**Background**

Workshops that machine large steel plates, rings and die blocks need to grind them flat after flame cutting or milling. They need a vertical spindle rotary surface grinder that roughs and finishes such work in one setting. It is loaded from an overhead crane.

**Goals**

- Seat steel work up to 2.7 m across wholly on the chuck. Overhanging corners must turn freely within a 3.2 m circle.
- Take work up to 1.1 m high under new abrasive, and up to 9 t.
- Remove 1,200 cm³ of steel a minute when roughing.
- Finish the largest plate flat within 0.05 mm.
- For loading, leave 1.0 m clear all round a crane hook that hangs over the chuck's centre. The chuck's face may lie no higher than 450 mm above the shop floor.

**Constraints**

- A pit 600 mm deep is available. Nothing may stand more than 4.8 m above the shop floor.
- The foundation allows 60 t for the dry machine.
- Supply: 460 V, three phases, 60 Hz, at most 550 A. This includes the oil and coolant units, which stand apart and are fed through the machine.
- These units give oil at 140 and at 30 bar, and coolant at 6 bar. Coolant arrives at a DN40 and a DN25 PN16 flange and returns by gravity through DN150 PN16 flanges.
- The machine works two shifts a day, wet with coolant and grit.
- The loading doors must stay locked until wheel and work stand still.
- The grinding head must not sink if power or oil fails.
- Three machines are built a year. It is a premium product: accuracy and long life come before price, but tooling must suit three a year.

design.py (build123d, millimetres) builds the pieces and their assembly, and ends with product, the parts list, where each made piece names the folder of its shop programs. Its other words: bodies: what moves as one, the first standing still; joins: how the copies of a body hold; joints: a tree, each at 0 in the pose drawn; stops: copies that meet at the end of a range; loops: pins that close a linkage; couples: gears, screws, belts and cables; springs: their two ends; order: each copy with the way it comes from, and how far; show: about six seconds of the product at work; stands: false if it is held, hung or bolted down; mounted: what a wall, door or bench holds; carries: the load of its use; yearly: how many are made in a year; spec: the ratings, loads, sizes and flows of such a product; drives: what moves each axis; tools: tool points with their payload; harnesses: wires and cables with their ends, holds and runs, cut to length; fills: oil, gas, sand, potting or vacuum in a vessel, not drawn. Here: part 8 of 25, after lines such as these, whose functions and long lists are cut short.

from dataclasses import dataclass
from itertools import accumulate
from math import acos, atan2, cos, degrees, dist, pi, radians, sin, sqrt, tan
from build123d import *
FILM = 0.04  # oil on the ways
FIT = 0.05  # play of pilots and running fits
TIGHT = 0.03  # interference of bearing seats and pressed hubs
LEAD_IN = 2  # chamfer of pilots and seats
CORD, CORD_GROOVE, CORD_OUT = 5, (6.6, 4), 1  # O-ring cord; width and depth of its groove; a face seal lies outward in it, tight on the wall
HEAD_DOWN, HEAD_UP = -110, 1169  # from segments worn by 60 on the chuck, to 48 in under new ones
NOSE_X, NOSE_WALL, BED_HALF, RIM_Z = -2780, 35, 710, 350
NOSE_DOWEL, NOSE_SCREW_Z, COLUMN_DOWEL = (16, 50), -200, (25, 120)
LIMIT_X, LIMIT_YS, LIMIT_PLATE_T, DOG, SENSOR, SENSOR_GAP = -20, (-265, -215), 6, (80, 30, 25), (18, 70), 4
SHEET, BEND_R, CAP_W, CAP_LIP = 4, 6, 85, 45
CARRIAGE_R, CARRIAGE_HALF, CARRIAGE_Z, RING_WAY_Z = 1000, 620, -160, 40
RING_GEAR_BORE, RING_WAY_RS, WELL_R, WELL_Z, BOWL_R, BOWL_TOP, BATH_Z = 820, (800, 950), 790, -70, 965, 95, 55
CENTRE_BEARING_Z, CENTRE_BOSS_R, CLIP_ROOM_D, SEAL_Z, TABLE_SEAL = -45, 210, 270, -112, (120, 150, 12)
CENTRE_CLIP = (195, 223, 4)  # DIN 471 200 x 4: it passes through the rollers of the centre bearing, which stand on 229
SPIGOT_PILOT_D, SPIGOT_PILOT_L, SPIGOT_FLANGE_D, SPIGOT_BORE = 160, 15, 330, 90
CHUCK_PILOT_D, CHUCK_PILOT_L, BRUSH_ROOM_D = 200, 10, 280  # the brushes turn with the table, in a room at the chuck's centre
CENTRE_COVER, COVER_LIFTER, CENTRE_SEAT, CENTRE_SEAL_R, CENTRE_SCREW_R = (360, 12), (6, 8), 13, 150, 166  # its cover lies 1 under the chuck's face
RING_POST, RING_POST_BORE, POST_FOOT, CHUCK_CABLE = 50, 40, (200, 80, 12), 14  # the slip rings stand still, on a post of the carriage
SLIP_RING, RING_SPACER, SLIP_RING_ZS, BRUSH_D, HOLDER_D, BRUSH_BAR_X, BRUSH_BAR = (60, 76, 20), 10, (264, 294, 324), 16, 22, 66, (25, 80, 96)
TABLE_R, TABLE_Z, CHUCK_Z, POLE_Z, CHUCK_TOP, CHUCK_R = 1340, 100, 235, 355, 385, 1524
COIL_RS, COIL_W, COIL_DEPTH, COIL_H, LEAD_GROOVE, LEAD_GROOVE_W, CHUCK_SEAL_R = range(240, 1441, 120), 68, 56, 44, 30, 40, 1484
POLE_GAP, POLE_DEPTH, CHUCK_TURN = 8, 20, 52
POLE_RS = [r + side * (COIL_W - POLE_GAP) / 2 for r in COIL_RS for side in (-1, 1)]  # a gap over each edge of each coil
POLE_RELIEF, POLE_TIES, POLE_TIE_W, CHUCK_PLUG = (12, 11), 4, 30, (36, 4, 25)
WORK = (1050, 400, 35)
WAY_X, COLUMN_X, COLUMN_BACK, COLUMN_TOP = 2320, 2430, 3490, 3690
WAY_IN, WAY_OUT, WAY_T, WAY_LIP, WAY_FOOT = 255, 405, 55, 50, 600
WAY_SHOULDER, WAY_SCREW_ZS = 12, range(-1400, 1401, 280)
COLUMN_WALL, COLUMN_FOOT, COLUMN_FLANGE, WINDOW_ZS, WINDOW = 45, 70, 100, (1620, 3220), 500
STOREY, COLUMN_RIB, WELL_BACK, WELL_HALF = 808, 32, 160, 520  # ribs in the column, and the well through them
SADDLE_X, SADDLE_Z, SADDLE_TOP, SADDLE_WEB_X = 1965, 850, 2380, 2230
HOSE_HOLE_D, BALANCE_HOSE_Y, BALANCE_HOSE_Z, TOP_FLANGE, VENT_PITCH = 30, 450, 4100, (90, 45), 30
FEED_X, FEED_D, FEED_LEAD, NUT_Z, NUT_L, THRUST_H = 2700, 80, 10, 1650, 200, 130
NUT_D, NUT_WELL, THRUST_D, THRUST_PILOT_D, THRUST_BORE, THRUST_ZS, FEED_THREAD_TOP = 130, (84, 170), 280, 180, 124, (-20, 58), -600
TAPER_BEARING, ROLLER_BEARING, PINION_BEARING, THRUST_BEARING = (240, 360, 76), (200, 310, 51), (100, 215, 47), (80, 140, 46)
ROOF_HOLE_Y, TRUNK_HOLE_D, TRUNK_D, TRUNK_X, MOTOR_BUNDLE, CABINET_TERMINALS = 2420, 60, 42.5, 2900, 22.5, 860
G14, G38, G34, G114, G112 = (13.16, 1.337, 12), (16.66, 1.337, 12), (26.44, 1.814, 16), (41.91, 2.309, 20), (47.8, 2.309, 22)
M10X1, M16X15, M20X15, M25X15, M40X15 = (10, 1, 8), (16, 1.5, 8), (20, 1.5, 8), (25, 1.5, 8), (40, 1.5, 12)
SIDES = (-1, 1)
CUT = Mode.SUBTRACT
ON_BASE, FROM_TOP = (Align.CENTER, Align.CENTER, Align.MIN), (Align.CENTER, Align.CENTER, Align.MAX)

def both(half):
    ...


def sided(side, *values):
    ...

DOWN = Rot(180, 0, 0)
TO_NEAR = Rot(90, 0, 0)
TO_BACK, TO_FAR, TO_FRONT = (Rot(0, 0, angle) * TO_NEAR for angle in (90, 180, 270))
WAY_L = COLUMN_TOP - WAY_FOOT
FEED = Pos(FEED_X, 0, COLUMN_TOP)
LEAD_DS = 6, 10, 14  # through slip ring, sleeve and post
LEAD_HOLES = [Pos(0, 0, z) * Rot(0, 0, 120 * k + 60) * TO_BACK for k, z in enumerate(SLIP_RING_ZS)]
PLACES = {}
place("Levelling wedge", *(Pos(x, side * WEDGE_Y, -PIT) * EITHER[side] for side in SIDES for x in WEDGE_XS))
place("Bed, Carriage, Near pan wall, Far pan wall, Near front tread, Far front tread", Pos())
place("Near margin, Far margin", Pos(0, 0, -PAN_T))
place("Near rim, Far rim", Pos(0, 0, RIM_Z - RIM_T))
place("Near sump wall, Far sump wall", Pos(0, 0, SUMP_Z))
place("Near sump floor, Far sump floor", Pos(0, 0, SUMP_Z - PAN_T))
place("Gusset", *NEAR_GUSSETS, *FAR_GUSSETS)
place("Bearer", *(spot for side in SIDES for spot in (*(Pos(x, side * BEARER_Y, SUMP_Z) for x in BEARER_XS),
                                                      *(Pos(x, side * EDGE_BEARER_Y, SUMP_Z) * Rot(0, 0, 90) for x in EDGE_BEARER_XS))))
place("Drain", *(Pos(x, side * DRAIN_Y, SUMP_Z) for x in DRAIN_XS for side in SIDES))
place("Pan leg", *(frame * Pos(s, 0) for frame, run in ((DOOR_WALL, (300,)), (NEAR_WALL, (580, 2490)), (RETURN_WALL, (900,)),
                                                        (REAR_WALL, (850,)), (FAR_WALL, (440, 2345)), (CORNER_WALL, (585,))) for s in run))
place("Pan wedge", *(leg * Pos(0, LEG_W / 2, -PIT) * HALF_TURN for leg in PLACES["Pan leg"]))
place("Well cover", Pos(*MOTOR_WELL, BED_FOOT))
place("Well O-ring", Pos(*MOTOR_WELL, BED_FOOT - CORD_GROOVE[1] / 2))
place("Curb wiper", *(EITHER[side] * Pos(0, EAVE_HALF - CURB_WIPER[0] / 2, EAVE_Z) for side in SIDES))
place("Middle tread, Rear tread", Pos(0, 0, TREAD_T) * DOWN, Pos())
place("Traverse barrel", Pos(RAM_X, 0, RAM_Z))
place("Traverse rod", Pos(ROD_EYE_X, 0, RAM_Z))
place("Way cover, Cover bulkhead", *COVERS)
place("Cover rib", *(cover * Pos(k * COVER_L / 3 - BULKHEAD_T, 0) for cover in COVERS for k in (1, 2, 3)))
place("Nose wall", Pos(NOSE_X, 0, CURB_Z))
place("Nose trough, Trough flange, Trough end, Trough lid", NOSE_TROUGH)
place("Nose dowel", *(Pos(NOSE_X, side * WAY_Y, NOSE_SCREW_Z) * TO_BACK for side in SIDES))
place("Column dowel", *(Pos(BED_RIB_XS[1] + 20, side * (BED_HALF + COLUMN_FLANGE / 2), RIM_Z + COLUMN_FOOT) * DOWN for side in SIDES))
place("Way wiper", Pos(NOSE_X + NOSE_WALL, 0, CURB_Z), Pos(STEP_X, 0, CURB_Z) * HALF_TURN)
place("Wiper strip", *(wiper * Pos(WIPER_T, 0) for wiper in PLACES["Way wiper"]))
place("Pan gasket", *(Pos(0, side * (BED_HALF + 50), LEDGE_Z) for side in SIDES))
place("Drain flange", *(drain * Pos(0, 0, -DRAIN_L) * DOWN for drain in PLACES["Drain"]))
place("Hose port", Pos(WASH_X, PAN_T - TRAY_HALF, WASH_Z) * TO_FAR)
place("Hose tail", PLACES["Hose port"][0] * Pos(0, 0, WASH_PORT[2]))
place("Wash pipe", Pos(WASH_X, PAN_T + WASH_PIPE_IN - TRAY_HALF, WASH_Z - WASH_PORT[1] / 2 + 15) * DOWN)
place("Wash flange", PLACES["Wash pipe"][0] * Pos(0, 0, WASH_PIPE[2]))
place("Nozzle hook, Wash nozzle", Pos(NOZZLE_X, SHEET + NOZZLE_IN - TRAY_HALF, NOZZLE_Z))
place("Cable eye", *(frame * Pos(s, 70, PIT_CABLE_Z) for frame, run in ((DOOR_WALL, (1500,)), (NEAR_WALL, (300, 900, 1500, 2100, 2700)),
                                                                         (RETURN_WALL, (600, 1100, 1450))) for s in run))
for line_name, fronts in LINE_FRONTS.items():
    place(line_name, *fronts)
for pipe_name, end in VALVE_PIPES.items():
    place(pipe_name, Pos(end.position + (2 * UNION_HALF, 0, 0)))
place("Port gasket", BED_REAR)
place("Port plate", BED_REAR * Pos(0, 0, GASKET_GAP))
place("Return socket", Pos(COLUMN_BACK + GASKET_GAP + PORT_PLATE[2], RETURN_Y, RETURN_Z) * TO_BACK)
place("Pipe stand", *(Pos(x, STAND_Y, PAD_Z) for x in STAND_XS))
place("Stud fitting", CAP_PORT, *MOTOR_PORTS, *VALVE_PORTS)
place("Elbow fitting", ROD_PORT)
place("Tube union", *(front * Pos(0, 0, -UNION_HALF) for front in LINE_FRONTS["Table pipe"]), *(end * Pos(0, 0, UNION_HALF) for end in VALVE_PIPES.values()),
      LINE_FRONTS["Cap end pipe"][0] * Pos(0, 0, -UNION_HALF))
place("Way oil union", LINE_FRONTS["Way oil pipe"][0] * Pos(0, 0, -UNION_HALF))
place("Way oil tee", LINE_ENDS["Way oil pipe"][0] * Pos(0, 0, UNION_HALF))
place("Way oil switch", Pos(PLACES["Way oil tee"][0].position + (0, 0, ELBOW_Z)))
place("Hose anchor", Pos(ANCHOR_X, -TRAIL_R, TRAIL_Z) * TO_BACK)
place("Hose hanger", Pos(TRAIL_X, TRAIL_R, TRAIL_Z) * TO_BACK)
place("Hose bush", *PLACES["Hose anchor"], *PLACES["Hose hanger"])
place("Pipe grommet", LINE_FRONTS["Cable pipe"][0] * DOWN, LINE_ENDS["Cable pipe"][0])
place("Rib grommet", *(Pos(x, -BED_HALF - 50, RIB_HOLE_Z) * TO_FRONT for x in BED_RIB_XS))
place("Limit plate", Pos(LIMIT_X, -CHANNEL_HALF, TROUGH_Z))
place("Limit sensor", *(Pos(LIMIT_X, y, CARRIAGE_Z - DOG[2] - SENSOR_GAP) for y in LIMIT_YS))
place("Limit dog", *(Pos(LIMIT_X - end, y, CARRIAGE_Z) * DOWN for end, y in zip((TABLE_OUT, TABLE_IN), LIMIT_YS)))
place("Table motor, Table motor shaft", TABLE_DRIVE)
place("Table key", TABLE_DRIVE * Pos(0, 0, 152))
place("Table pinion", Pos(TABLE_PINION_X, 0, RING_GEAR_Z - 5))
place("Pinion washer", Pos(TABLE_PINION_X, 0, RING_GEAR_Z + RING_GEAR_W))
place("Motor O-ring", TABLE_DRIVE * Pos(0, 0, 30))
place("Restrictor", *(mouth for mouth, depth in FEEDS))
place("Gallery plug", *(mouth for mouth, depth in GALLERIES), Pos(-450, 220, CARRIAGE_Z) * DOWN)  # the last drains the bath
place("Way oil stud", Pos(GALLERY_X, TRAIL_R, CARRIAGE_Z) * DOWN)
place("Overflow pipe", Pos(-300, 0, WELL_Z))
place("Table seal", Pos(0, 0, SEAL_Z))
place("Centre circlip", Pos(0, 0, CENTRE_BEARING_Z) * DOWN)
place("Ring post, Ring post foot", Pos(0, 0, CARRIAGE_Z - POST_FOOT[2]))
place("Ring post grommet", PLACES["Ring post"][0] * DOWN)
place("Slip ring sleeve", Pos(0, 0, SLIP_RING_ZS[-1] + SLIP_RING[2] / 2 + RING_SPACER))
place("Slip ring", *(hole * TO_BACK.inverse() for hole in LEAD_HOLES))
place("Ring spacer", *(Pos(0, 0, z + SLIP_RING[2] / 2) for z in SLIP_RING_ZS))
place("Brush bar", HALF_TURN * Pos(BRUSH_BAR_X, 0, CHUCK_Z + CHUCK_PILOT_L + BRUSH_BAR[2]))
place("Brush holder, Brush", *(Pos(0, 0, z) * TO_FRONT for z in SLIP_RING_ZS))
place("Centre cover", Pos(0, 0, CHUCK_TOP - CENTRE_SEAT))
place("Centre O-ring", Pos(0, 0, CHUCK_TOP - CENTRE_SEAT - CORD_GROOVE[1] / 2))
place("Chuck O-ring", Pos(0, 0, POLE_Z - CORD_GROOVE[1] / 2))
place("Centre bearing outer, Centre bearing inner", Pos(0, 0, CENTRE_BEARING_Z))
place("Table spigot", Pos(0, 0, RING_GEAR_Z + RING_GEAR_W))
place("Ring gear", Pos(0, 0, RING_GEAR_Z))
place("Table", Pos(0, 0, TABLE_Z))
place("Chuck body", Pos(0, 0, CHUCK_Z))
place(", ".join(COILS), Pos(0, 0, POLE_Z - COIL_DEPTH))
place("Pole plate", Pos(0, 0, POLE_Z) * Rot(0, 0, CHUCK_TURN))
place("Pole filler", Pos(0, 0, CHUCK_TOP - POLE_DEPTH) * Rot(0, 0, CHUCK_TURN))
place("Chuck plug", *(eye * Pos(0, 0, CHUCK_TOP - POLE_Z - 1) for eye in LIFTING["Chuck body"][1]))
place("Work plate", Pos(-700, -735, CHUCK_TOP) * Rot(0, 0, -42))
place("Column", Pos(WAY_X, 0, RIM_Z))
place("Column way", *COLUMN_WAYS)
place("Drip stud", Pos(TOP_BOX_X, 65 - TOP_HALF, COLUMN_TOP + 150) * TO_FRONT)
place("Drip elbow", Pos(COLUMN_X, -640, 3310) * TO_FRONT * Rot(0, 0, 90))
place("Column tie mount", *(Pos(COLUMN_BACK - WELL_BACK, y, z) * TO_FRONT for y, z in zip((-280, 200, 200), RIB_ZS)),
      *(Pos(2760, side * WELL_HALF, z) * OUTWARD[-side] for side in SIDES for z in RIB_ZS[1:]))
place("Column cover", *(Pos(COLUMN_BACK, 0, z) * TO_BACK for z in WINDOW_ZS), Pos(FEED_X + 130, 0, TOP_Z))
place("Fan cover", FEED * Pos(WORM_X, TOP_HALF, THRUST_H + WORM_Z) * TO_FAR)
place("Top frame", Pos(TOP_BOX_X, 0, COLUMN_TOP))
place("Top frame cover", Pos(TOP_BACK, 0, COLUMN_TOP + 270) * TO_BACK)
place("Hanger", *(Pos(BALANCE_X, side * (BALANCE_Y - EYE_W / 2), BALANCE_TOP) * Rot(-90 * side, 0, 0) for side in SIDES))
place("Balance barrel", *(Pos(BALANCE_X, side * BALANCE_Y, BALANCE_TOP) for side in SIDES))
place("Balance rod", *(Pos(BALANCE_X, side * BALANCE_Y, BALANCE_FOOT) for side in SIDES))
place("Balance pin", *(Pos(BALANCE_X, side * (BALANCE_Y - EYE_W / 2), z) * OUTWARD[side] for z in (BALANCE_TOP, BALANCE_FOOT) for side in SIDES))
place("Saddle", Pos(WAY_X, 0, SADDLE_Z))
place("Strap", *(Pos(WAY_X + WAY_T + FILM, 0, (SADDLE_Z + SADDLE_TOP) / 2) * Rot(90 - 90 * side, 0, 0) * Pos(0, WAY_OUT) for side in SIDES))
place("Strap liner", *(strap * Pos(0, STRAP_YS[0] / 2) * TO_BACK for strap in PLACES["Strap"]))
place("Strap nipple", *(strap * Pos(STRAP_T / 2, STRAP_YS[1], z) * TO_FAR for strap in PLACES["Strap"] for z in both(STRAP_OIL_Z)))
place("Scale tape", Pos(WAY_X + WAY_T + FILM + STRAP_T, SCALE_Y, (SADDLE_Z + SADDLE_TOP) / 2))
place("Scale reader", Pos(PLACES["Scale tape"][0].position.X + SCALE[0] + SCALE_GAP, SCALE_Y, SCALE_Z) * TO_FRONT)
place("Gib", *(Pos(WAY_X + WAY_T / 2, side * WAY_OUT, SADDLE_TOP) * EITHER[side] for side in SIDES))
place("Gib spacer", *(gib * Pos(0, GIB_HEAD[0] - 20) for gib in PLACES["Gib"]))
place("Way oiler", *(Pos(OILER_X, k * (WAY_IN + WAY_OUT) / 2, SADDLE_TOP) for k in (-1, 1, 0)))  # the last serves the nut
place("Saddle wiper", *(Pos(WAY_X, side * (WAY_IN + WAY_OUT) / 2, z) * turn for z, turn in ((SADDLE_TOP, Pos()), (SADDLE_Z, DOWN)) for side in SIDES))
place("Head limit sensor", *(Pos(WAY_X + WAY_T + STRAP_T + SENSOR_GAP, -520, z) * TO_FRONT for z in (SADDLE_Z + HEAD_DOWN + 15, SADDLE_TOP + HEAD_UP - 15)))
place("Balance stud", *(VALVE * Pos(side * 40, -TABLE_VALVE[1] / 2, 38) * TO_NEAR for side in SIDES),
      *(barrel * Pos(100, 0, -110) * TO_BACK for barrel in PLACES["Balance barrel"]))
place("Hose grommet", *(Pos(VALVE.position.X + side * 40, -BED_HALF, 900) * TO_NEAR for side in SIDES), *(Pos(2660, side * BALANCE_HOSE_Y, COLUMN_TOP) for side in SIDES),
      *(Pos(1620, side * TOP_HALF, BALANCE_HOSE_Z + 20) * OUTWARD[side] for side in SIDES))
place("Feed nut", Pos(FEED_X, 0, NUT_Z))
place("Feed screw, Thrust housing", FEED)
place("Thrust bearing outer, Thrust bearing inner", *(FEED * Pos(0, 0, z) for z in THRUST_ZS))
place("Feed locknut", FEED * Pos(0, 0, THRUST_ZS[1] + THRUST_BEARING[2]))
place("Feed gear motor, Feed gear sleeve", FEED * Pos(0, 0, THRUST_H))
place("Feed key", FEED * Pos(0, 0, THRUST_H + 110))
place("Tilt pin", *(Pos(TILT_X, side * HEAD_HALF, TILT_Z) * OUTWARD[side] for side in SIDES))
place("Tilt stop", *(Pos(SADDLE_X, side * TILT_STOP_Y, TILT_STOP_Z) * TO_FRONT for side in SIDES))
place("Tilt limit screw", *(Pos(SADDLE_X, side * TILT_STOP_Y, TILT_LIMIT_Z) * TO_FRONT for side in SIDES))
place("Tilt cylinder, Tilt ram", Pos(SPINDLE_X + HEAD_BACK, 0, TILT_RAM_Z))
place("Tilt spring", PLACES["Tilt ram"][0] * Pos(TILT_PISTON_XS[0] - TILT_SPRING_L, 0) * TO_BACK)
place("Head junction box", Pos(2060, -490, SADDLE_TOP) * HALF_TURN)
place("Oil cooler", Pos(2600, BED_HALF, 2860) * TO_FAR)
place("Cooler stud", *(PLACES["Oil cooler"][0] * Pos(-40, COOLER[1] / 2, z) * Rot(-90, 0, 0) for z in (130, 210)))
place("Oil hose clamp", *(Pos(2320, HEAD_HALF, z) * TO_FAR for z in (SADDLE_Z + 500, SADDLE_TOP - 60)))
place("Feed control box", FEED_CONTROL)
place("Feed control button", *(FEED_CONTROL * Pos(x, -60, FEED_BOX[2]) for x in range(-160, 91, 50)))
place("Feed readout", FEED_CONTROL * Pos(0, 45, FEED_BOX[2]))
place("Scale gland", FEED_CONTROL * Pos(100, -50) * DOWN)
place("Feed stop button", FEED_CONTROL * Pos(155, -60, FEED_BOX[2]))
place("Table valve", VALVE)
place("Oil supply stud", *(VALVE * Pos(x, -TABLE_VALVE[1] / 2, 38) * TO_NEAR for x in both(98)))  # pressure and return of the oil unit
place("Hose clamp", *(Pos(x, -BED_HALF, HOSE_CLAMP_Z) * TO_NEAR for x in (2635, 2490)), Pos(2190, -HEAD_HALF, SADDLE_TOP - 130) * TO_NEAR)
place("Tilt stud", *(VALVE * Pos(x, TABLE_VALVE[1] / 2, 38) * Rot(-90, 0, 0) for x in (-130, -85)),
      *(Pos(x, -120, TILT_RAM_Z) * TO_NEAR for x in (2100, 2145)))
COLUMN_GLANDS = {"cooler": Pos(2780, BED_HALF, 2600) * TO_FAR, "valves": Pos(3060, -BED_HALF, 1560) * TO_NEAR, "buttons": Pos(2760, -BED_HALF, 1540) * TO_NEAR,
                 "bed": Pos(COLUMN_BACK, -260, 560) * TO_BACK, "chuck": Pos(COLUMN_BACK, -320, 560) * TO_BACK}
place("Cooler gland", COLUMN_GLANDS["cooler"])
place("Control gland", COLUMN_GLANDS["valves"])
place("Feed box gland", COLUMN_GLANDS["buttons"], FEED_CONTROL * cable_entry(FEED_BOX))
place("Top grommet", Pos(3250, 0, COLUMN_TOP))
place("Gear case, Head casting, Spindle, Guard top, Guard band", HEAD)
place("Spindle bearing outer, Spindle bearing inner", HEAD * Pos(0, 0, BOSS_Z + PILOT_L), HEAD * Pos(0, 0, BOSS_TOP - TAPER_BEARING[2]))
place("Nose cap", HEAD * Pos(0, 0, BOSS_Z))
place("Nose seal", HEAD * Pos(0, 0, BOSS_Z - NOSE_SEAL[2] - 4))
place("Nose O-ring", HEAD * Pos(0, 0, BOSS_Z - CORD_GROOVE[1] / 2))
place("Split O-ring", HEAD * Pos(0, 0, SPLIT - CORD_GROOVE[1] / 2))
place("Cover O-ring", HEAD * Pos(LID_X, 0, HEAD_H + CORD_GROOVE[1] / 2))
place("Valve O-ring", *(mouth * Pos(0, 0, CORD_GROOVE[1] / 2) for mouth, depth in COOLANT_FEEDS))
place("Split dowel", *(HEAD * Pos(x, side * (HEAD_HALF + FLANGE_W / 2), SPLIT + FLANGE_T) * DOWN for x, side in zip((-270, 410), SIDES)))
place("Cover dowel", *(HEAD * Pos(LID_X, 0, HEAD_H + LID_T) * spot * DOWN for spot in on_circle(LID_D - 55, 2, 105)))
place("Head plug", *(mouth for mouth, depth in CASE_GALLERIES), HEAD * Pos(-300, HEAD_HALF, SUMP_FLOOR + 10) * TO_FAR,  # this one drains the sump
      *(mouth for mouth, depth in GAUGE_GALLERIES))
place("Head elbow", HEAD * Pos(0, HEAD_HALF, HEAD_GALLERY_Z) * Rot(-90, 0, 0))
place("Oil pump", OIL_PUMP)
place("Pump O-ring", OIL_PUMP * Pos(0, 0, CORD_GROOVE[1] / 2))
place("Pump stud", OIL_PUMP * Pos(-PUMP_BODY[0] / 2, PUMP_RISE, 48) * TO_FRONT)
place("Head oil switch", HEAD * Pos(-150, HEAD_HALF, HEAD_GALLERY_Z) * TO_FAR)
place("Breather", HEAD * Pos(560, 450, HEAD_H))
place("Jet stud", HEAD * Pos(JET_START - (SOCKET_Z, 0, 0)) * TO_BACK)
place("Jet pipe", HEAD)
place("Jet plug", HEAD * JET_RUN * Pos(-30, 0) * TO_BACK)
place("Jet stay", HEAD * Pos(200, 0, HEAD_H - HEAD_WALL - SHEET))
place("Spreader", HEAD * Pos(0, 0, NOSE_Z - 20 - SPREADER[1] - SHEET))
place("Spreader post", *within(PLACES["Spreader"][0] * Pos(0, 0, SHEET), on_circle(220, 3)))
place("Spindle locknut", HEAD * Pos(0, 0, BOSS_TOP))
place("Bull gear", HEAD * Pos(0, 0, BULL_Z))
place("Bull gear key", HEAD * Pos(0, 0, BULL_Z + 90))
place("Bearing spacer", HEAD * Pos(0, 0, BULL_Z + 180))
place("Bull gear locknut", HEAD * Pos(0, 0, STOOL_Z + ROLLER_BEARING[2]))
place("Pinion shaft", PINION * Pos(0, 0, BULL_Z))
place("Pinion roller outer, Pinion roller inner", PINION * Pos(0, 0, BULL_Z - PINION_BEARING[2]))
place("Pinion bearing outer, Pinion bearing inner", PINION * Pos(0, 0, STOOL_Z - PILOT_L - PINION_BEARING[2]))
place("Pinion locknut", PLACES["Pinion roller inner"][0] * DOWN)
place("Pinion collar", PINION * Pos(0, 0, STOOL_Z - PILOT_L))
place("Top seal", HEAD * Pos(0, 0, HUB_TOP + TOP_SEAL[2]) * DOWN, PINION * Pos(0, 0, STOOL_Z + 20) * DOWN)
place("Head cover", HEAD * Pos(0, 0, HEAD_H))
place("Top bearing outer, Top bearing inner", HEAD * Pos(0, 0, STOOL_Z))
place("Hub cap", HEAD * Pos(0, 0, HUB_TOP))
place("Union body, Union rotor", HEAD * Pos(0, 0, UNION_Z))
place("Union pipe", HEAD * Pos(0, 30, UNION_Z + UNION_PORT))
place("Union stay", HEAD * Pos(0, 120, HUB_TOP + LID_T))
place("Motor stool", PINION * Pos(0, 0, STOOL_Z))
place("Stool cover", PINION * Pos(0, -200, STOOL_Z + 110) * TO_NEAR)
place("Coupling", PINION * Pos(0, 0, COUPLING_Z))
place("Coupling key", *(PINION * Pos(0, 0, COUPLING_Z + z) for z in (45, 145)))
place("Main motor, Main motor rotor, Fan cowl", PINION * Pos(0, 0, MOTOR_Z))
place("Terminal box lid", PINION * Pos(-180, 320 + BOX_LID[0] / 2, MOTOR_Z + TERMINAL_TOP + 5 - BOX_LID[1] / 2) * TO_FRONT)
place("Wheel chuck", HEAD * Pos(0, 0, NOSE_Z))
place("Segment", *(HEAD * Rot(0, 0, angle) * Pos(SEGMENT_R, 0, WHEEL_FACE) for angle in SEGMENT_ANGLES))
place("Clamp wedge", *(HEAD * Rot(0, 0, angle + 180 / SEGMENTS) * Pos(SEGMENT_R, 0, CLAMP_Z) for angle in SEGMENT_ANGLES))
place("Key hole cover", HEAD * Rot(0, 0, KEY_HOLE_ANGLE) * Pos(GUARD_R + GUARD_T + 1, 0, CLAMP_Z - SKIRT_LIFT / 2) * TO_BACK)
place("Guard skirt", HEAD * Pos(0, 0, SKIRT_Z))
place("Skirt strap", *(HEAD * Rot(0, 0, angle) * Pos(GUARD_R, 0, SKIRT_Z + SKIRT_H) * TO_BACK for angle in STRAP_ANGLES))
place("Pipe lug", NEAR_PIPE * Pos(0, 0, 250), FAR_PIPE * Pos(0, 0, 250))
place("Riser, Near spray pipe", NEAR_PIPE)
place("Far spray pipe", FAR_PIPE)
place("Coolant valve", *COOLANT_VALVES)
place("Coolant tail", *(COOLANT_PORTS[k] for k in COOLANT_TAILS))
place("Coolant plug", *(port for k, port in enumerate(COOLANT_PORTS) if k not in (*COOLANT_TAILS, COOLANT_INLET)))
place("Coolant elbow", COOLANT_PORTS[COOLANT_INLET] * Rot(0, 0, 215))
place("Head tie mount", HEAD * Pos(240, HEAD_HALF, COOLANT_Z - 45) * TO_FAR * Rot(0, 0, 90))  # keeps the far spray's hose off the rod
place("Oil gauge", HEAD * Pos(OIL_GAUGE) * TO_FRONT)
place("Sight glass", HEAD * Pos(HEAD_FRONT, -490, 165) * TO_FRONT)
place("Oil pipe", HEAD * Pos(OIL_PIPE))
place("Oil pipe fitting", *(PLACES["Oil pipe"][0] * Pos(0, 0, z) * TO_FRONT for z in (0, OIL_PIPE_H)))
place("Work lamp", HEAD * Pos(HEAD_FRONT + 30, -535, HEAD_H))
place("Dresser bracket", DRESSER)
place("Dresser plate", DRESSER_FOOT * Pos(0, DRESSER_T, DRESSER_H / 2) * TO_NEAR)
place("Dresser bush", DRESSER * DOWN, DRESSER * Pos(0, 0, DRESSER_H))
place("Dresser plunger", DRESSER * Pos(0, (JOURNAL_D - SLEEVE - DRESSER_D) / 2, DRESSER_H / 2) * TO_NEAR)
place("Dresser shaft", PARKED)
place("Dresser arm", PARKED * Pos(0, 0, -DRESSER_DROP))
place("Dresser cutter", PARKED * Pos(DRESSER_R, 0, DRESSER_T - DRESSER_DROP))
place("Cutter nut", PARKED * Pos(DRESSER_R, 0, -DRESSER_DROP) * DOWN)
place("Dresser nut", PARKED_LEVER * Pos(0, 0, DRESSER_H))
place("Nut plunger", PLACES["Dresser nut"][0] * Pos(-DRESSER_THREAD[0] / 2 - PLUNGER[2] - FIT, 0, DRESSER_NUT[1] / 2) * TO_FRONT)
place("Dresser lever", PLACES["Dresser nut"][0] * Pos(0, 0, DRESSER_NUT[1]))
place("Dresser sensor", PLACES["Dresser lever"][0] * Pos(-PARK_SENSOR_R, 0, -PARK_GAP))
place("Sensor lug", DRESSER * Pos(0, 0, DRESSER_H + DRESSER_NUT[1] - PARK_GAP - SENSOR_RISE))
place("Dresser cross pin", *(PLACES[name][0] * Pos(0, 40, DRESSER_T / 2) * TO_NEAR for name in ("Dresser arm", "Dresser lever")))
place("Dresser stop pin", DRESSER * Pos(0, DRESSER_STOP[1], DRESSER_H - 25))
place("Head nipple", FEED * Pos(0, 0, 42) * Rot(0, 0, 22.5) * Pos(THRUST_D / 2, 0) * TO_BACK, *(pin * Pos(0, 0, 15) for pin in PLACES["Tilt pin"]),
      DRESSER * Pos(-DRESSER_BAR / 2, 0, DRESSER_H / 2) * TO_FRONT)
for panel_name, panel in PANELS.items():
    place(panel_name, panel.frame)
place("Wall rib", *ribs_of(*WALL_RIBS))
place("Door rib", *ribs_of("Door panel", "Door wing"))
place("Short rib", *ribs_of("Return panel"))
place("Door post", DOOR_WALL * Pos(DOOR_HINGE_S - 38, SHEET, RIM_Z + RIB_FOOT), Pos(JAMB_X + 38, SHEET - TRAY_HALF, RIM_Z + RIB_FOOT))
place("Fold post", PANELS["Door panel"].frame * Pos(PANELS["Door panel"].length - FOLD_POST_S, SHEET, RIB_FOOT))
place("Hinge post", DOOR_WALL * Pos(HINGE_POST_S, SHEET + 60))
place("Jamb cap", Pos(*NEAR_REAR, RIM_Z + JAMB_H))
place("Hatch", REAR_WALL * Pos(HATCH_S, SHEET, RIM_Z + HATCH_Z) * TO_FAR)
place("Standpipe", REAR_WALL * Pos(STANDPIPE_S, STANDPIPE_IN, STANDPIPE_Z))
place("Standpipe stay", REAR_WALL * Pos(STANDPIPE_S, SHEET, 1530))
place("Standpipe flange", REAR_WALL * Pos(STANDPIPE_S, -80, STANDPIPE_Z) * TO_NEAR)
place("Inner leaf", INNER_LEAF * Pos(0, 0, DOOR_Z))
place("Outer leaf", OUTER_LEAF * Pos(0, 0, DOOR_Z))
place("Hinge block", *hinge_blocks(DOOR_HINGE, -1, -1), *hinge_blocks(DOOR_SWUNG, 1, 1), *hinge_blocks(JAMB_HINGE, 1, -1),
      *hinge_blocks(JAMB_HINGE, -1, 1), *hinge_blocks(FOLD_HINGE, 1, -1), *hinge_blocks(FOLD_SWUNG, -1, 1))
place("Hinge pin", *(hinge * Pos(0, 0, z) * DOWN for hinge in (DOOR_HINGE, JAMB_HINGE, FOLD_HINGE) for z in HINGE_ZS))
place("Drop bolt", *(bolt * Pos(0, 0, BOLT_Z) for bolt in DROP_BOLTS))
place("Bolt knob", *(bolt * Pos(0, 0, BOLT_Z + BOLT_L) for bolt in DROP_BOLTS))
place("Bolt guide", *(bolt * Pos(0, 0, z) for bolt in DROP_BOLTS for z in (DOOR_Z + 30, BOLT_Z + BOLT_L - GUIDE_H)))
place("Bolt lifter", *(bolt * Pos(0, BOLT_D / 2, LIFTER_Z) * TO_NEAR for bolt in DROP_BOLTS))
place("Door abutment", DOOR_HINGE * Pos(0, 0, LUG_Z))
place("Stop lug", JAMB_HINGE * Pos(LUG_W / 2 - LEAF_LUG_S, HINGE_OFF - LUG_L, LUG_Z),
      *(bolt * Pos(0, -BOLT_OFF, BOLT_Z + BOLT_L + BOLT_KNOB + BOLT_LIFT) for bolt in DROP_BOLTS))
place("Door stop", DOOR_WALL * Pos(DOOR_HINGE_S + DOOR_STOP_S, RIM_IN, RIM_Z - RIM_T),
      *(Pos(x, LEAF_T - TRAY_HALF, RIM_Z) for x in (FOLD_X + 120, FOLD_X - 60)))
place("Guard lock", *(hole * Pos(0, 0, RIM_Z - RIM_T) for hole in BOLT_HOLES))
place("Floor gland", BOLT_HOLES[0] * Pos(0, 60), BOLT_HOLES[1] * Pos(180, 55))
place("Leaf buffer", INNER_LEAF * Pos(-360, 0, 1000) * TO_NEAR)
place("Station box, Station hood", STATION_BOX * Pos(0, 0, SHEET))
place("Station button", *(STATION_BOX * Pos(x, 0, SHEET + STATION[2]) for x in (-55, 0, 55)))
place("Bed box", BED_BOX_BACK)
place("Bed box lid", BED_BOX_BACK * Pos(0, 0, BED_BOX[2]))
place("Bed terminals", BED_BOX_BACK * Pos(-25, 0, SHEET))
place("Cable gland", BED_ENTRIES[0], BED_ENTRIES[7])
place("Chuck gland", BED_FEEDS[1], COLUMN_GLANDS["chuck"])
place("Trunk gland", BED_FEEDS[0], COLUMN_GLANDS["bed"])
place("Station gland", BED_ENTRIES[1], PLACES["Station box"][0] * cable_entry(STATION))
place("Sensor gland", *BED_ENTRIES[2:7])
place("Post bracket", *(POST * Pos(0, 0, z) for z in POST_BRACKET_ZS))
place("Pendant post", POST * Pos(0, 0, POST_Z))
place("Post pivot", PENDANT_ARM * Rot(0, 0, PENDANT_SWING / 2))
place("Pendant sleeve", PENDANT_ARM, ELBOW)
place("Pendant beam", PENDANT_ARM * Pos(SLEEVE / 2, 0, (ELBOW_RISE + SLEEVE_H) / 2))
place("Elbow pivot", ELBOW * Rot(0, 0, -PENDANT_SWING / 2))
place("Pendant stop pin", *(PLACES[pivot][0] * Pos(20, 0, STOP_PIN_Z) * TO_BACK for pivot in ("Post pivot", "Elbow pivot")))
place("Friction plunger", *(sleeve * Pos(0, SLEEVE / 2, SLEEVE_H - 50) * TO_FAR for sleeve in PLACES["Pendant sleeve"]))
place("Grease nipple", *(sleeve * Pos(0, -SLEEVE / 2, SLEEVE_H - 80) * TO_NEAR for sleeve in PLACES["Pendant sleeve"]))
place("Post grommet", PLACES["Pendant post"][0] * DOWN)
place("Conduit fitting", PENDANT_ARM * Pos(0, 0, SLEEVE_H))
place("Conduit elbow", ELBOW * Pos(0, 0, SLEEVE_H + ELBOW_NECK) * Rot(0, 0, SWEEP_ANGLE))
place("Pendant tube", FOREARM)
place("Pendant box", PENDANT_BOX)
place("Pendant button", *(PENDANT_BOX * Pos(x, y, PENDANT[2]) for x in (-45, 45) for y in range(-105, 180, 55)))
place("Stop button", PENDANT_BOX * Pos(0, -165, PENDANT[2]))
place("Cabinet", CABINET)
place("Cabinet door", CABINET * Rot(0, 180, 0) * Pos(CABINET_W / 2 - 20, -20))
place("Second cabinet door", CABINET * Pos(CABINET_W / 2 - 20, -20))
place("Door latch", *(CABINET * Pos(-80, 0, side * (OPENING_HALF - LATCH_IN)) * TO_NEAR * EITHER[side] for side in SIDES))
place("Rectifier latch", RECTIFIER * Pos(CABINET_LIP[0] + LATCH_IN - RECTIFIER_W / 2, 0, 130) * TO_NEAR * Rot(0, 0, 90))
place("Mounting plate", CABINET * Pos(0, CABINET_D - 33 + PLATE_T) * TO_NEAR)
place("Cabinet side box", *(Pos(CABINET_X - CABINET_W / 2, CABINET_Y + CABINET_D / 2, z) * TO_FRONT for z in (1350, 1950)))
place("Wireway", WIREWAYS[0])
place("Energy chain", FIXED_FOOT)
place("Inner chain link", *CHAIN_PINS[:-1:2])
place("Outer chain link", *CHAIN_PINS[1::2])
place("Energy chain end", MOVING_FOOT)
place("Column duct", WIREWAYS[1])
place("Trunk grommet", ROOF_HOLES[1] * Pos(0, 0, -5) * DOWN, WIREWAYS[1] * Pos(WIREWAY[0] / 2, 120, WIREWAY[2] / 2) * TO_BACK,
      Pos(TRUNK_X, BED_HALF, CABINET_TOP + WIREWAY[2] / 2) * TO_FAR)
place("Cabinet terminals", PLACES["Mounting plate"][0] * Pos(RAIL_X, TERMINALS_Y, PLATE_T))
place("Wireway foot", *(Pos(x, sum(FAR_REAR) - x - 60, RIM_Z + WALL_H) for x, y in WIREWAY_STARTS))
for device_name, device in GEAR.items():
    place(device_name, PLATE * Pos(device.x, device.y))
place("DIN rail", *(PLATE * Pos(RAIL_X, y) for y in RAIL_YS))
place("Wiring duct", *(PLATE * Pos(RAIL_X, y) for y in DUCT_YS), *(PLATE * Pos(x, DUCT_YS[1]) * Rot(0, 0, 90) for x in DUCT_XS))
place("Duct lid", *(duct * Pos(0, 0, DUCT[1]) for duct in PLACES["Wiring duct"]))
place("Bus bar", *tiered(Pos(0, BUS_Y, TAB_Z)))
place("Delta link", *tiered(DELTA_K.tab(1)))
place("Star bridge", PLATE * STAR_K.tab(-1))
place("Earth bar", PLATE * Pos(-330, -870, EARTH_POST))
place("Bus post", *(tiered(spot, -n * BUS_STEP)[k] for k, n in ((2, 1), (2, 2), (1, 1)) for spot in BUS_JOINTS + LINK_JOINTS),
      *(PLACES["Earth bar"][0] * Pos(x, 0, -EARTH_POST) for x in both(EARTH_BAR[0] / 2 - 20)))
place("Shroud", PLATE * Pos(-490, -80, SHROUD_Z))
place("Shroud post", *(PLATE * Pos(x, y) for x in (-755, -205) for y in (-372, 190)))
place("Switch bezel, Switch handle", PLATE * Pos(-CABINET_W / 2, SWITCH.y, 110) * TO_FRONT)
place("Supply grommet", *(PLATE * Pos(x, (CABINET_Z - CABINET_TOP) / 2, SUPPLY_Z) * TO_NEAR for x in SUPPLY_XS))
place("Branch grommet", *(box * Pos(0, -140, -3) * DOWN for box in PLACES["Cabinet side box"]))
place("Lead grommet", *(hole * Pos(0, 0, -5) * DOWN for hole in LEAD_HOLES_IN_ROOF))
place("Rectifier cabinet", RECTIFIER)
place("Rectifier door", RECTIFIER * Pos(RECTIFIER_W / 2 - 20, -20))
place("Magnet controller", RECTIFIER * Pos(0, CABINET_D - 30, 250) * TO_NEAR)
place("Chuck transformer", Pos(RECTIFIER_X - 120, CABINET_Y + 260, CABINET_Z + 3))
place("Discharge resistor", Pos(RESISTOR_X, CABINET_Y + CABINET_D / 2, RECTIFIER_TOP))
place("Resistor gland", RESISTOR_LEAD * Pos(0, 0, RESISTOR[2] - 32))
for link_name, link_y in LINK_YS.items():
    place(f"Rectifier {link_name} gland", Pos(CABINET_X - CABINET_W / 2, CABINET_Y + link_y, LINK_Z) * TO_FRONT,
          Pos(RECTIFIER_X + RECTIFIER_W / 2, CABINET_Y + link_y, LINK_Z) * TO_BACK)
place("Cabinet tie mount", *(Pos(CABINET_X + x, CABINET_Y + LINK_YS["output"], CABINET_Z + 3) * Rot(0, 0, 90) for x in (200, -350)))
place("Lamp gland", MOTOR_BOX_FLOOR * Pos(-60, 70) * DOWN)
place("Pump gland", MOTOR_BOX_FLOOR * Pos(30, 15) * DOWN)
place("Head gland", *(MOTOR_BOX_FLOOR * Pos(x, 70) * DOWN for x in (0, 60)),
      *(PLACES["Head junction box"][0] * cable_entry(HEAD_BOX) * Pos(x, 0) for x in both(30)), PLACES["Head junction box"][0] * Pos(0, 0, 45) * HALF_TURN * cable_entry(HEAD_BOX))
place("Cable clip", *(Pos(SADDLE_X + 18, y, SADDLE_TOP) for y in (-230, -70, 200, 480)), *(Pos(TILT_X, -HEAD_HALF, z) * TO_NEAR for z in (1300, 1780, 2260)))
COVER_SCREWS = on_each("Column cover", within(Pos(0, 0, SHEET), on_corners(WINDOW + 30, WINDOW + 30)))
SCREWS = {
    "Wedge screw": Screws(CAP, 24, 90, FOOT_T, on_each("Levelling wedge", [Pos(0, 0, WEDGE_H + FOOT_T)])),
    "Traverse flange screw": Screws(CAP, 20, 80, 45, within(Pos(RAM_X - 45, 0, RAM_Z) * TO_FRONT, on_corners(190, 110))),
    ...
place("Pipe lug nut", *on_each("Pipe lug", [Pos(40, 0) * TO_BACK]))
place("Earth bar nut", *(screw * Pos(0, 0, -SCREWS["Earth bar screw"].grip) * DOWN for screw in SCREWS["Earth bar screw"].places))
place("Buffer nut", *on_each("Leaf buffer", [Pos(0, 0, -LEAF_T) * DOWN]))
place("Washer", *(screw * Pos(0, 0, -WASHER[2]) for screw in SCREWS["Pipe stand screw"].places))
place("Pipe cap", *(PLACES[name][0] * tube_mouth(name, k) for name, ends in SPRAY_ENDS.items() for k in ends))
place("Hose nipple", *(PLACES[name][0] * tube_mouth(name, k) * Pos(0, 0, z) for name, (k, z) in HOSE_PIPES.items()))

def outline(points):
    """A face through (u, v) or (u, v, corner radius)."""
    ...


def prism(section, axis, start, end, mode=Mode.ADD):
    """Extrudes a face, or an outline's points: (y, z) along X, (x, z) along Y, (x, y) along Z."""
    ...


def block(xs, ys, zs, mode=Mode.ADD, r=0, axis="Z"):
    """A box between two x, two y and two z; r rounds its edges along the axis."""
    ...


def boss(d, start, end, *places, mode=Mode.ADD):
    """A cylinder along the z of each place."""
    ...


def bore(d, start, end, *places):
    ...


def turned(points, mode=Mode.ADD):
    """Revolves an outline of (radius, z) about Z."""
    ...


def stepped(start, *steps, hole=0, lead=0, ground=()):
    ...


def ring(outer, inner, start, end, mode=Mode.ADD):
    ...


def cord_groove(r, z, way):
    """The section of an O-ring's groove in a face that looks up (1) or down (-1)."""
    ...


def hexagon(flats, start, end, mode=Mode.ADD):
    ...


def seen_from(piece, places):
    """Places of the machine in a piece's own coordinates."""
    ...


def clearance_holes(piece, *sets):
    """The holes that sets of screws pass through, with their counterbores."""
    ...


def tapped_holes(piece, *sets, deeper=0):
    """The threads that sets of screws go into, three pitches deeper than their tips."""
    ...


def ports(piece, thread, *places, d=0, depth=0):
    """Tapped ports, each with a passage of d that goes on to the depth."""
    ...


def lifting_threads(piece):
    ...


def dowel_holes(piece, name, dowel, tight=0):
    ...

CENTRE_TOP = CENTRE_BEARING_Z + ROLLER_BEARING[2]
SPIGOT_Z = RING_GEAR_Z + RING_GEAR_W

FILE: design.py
SPIGOT_STEPS = [(d, z - SPIGOT_Z) for d, z in (
    (TABLE_SEAL[0], CENTRE_BEARING_Z - 16), (ROLLER_BEARING[0] + TIGHT, CENTRE_TOP), (225, SPIGOT_Z - 18),
    (SPIGOT_FLANGE_D, SPIGOT_Z), (SPIGOT_PILOT_D - FIT, SPIGOT_Z + SPIGOT_PILOT_L))]
SPIGOT_END = SEAL_Z - 13 - SPIGOT_Z
CLIP_GROOVE = CENTRE_BEARING_Z - SPIGOT_Z - CENTRE_CLIP[2] - 0.15, CENTRE_BEARING_Z - SPIGOT_Z


def make_table_spigot():
    """Centres the table; its bore passes over the slip rings and their post"""
    with BuildPart() as spigot:
        stepped(SPIGOT_END, *SPIGOT_STEPS, hole=SPIGOT_BORE, lead=LEAD_IN)
        ring(CENTRE_CLIP[1], CENTRE_CLIP[0], *CLIP_GROOVE, CUT)
        clearance_holes("Table spigot", "Spigot screw")
    return spigot.part


def make_centre_circlip():
    inner, outer, t = CENTRE_CLIP
    with BuildPart() as clip:
        ring(outer, inner, 0, t)
        block((0, outer), both(5), (0, t), CUT)
    return clip.part


RING_POST_L = PLACES["Slip ring sleeve"][0].position.Z - PLACES["Ring post"][0].position.Z
RING_SLEEVE_L = len(SLIP_RING_ZS) * (SLIP_RING[2] + RING_SPACER) + RING_SPACER


def make_ring_post():
    """The magnet's cable rises through it to the slip rings"""
    with BuildPart() as post:
        ring(RING_POST, RING_POST_BORE, 0, RING_POST_L)
        bore(LEAD_DS[2], 0, RING_POST, *seen_from("Ring post", LEAD_HOLES))
    return post.part


def make_ring_post_foot():
    """Bridges the carriage's bore, and leaves it open at both sides to drain"""
    with BuildPart() as foot:
        block(both(POST_FOOT[0] / 2), both(POST_FOOT[1] / 2), (0, POST_FOOT[2]), r=10)
        bore(RING_POST + 0.4, 0, POST_FOOT[2])
        clearance_holes("Ring post foot", "Ring post screw")
    return foot.part


def make_slip_ring_sleeve():
    with BuildPart() as sleeve:
        stepped(-RING_SLEEVE_L, (SLIP_RING[1], RING_SPACER - RING_SLEEVE_L), (SLIP_RING[0] - 2 * FIT, 0), hole=RING_POST + 2 * FIT)
        bore(LEAD_DS[1], 0, RING_POST, *seen_from("Slip ring sleeve", LEAD_HOLES))
    return sleeve.part


def make_slip_ring():
    """Plus, minus and earth; each lead is soldered into the hole and dressed flush"""
    with BuildPart() as slip_ring:
        stepped(-SLIP_RING[2] / 2, (SLIP_RING[1], SLIP_RING[2] / 2), hole=SLIP_RING[0], lead=0.5)
        bore(LEAD_DS[0], 0, RING_POST, TO_BACK)
    return slip_ring.part


def make_ring_spacer():
    with BuildPart() as spacer:
        ring(SLIP_RING[1], SLIP_RING[0], 0, RING_SPACER)
    return spacer.part


def make_brush_bar():
    with BuildPart() as bar:
        Box(*BRUSH_BAR, align=FROM_TOP)
        bore(HOLDER_D, 0, 2 * BRUSH_BAR_X, *seen_from("Brush bar", PLACES["Brush"]))
        clearance_holes("Brush bar", "Brush bar screw")
    return bar.part


BRUSH_END, HOLDER_END = BRUSH_BAR_X + 12, BRUSH_BAR_X + 40


def make_brush_holder():
    """A cartridge with its cap and M6 terminal; its spring presses its shoulder against the bar"""
    with BuildPart() as holder:
        stepped(SLIP_RING[1] / 2 + 4, (HOLDER_D + 3, BRUSH_BAR_X - BRUSH_BAR[0] / 2), (HOLDER_D + FIT, HOLDER_END), (6, HOLDER_END + 12))
        bore(BRUSH_D + 0.1, 0, BRUSH_END)
    return holder.part


def make_brush():
    with BuildPart() as brush:
        boss(BRUSH_D, 0, BRUSH_END)
        bore(SLIP_RING[1], *both(BRUSH_D), TO_NEAR)
    return brush.part


def table_section():
    """Bore; hub, seat of the ring gear, ring way, and a lip that sheds coolant outside the bowl; rim and the chuck's pilot."""
    top, seat, way = CHUCK_Z - TABLE_Z, SPIGOT_Z - TABLE_Z, RING_WAY_Z + FILM - TABLE_Z
    hole, hub, gear, pilot = SPIGOT_BORE / 2, SPIGOT_PILOT_D / 2, RING_GEAR_BORE / 2 - FIT, CHUCK_PILOT_D / 2 - FIT
    inside = [(hole, top + CHUCK_PILOT_L), (hole, seat + 16), (hub, seat + 16), (hub, seat)]
    under = [(190, seat), (190, 60, 20), (370, 60, 20), (370, seat - 12), (gear, seat - 12), (gear, seat), (500, seat), (500, 0, 10), (RING_WAY_RS[0], 0, 10),
             *((r, way) for r in RING_WAY_RS), (RING_WAY_RS[1], 0), (CARRIAGE_R + 4, 0), (CARRIAGE_R + 4, -25), (CARRIAGE_R + 22, -25), (CARRIAGE_R + 26, 0)]
    outside = [(TABLE_R - 8, 0), (TABLE_R, 8), (TABLE_R, top), (pilot, top), (pilot, top + CHUCK_PILOT_L - LEAD_IN), (pilot - LEAD_IN, top + CHUCK_PILOT_L)]
    return inside, under, outside


def table_casting(section):
    with BuildSketch() as cells:
        for inner, outer in ((540, 760), (1045, 1270)):
            cell = outline([(r, side * (r * tan(pi / 16) - 25), 25) for r, side in ((inner, -1), (outer, -1), (outer, 1), (inner, 1))])
            with PolarLocations(0, 16):
                add(cell)
    turned(section)
    prism(cells.sketch, "Z", -20, CHUCK_Z - TABLE_Z - 60, CUT)


def make_table():
    """A ribbed disc whose ring way runs in the carriage's bowl."""
    with BuildPart() as table:
        table_casting([point for stretch in table_section() for point in stretch])
        lifting_threads("Table")
        clearance_holes("Table", "Chuck screw")
        tapped_holes("Table", "Spigot screw", "Ring gear screw", "Brush bar screw")
    return table.part


CHUCK_T = POLE_Z - CHUCK_Z
CHUCK_INSIDE = [(BRUSH_ROOM_D / 2, CHUCK_T), (BRUSH_ROOM_D / 2, CHUCK_PILOT_L), (CHUCK_PILOT_D / 2, CHUCK_PILOT_L), (CHUCK_PILOT_D / 2, 0)]
CHUCK_OUTSIDE = [(TABLE_R + 30, 0), (CHUCK_R, 65), (CHUCK_R, CHUCK_T)]
CHUCK_GROOVES = [*((r, COIL_W, COIL_DEPTH) for r in COIL_RS), (CHUCK_SEAL_R, *CORD_GROOVE)]  # for the coils and the O-ring


def make_chuck_body():
    with BuildPart() as body:
        turned(CHUCK_INSIDE + CHUCK_OUTSIDE)
        for r, width, depth in CHUCK_GROOVES:
            ring(2 * r + width, 2 * r - width, CHUCK_T - depth, CHUCK_T, CUT)
        block((0, COIL_RS[-1]), both(LEAD_GROOVE_W / 2), (CHUCK_T - LEAD_GROOVE, CHUCK_T), CUT)  # for the coils' leads
        lifting_threads("Chuck body")
        clearance_holes("Chuck body", "Pole plate screw", "Chuck rim screw")
        tapped_holes("Chuck body", "Chuck screw", "Chuck earth screw")
    return body.part


def make_coil(r):
    """The eleven are in series on 230 V, wound right and left in turn, so that the lands between them are north and south in turn"""
    with BuildPart() as coil:
        ring(2 * r + COIL_W - 4, 2 * r - COIL_W + 4, 0, COIL_H)
    return coil.part


def pole_gaps():
    """Rings that part the poles, and the seam across them."""
    with BuildSketch() as gaps:
        add([Face(Wire.make_circle(r + POLE_GAP / 2), [Wire.make_circle(r - POLE_GAP / 2)]) for r in POLE_RS])
        with PolarLocations((POLE_RS[0] + POLE_RS[-1]) / 2, 2):
            Rectangle(POLE_RS[-1] - POLE_RS[0], 2 * POLE_GAP)
    return gaps.sketch


POLE_T = CHUCK_TOP - POLE_Z
POLE_RIM = [(CHUCK_R, 0), (CHUCK_R, POLE_T - 3), (CHUCK_R - 3, POLE_T)]
CENTRE_SEAT_R, CENTRE_SEAT_Z = CENTRE_COVER[0] / 2 + 0.25, POLE_T - CENTRE_SEAT
POLE_BORE = [(CENTRE_SEAT_R, POLE_T), (CENTRE_SEAT_R, CENTRE_SEAT_Z), (BRUSH_ROOM_D / 2, CENTRE_SEAT_Z), (BRUSH_ROOM_D / 2, 0)]
CENTRE_GROOVE = cord_groove(CENTRE_SEAL_R, CENTRE_SEAT_Z, 1)
POLE_PLATE_SCREWS = ("Pole plate screw", "Chuck rim screw", "Centre cover screw")


def relief_arcs():
    """Radius and end angles of the cuts from below, which part the rings right through but for four thin ties."""
    pitch = 360 / POLE_TIES
    return [(r, pitch * (k + 0.5) + tie, pitch * (k + 1.5) - tie) for r in POLE_RS for tie in [degrees((POLE_TIE_W + POLE_RELIEF[0]) / 2 / r)] for k in range(POLE_TIES)]


def make_pole_plate():
    """Its plugged threads take eye bolts, and let those of the body through."""
    with BuildSketch() as reliefs:
        for r, start, end in relief_arcs():
            SlotArc(Edge.make_circle(r, Plane.XY, start, end), POLE_RELIEF[0])
    with BuildPart() as plate:
        turned(POLE_RIM + POLE_BORE)
        turned(CENTRE_GROOVE, CUT)
        prism(pole_gaps(), "Z", POLE_T - POLE_DEPTH, POLE_T, CUT)
        prism(reliefs.sketch, "Z", 0, POLE_RELIEF[1], CUT)
        bore(CHUCK_PLUG[0], *both(POLE_T), *seen_from("Pole plate", PLACES["Chuck plug"]))
        tapped_holes("Pole plate", *POLE_PLATE_SCREWS)
    return plate.part


def make_centre_cover():
    """Shuts the brushes' room; a screw in the blind thread at its middle lifts it."""
    d, t = CENTRE_COVER
    with BuildPart() as cover:
        boss(d, 0, t)
        bore(COVER_LIFTER[0], t - COVER_LIFTER[1], t)
        clearance_holes("Centre cover", "Centre cover screw")
    return cover.part


def make_chuck_plug():
    with BuildPart() as plug:
        stepped(-CHUCK_PLUG[2], (CHUCK_PLUG[0], 0), lead=1)
        hexagon(14, -12, 0, CUT)
    return plug.part


def make_pole_filler():
    with BuildPart() as filler:
        prism(pole_gaps(), "Z", 0, POLE_DEPTH)
    return filler.part


def make_work_plate():
    with BuildPart() as plate:
        Box(*WORK, align=ON_BASE)
    return plate.part


# ---------------------------------------------------------------- Column, saddle and feed

SADDLE_H, SLOT_HALF, SLOT_ZS = SADDLE_TOP - SADDLE_Z, 112, (NUT_Z + HEAD_DOWN - RIM_Z, NUT_Z + NUT_L + HEAD_UP - RIM_Z)
COLUMN_THREADS = ("Column cover screw", "Top frame screw", "Thrust housing screw", "Column fitting screw", "Hose clamp screw")
TOP_THREADS = ("Hanger screw", "Top cover screw", "Roof cover screw", "Fan cover screw")
DRIP_D, DRIP_DEPTH = 16, 70
COLUMN_PORTS = [(M25X15 if key == "bed" else M20X15, mouth) for key, mouth in COLUMN_GLANDS.items()]
COLUMN_HOLES = [(TRUNK_HOLE_D, PLACES["Trunk grommet"][2:] + PLACES["Top grommet"]), (HOSE_HOLE_D, PLACES["Hose grommet"][:4] + [PLACES["Scale gland"][0] * DOWN])]
COLUMN_SENSORS = PLACES["Head limit sensor"] + PLACES["Scale reader"]
SENSOR_OUT, READER_OUT = (COLUMN_X - sensor.position.X for sensor in COLUMN_SENSORS[1:])


def column_casting(stock=0):
    """The stock lies on the seats of the ways."""
    front, back, top = COLUMN_X - WAY_X, COLUMN_BACK - WAY_X, COLUMN_TOP - RIM_Z
    block((front, back), both(BED_HALF), (0, top), r=25)
    block((2630 - WAY_X, back + COLUMN_FLANGE), both(BED_HALF + COLUMN_FLANGE), (0, COLUMN_FOOT), r=25)
    block((front - COLUMN_FLANGE, front + 50), both(BED_HALF - 25), (0, COLUMN_FOOT), r=25)
    for side in SIDES:
        block((WAY_T - stock, front), sided(side, WAY_IN, WAY_OUT - WAY_LIP), (top - WAY_L, top))
        block((WAY_T - WAY_SHOULDER, front), sided(side, WAY_IN - 20, WAY_IN + stock), (top - WAY_L, top))
    block((front + 50, back - 260), (-BED_HALF - 6, -BED_HALF), (2535, top - 50), r=15, axis="Y")  # name pad
    block((front + 30, front + 120), (-BED_HALF - 14, -BED_HALF), (top - 170, top - 15), r=8, axis="Y")  # pad for the serial plate
    bore(50, -COLUMN_WALL, 0, *(Pos(front, side * 170, top - 110) * TO_FRONT for side in SIDES))  # core vents
    # Four storeys between ribs
    for z in range(COLUMN_FOOT, top - 800, STOREY):
        block((front + COLUMN_WALL, back - COLUMN_WALL), both(BED_HALF - COLUMN_WALL), (z, z + STOREY - COLUMN_RIB), CUT, r=40)
    block((front + 120, back - WELL_BACK), both(WELL_HALF), (0, top - 100), CUT, r=100)
    block((front, front + 130), both(SLOT_HALF), SLOT_ZS, CUT, r=12, axis="X")
    for z in WINDOW_ZS:
        block((back - COLUMN_WALL, back), both(WINDOW / 2), (z - RIM_Z - WINDOW / 2, z - RIM_Z + WINDOW / 2), CUT, r=60, axis="X")
    bore(90, -COLUMN_WALL, 0, *(Pos(back, side * 480, top - 200) * TO_BACK for side in SIDES))  # for lifting hooks


def make_column():
    """A box with two shouldered seats for the ways; the saddle's lug reaches the feed screw through a slot whose ends stop it."""
    with BuildPart() as column:
        column_casting()
        for d, mouths in ((THRUST_PILOT_D, [FEED]), *COLUMN_HOLES, (SENSOR[0], COLUMN_SENSORS)):
            bore(d, -COLUMN_FOOT, 0, *seen_from("Column", mouths))
        for size, mouth in COLUMN_PORTS:
            ports("Column", size, mouth, d=size[0] - size[1], depth=COLUMN_WALL)
        dowel_holes("Column", "Column dowel", COLUMN_DOWEL)
        ports("Column", G34, *PLACES["Drip elbow"], d=DRIP_D, depth=DRIP_DEPTH)
        clearance_holes("Column", "Column screw", "Way screw")
        tapped_holes("Column", *COLUMN_THREADS, "Column tie screw", "Column earth screw")
    return column.part


def make_column_way():
    """A hardened and ground bar, screwed from inside the column; the saddle's strap runs behind its overhang."""
    with BuildPart() as bar:
        block((0, WAY_T), (0, WAY_OUT - WAY_IN), both(WAY_L / 2))
        lifting_threads("Column way")
        tapped_holes("Column way", "Way screw")
    return bar.part


def make_column_cover():
    with BuildPart() as cover:
        block(both(WINDOW / 2 + 35), both(WINDOW / 2 + 35), (0, SHEET), r=20)
        clearance_holes("Column cover", "Column cover screw")
    return cover.part
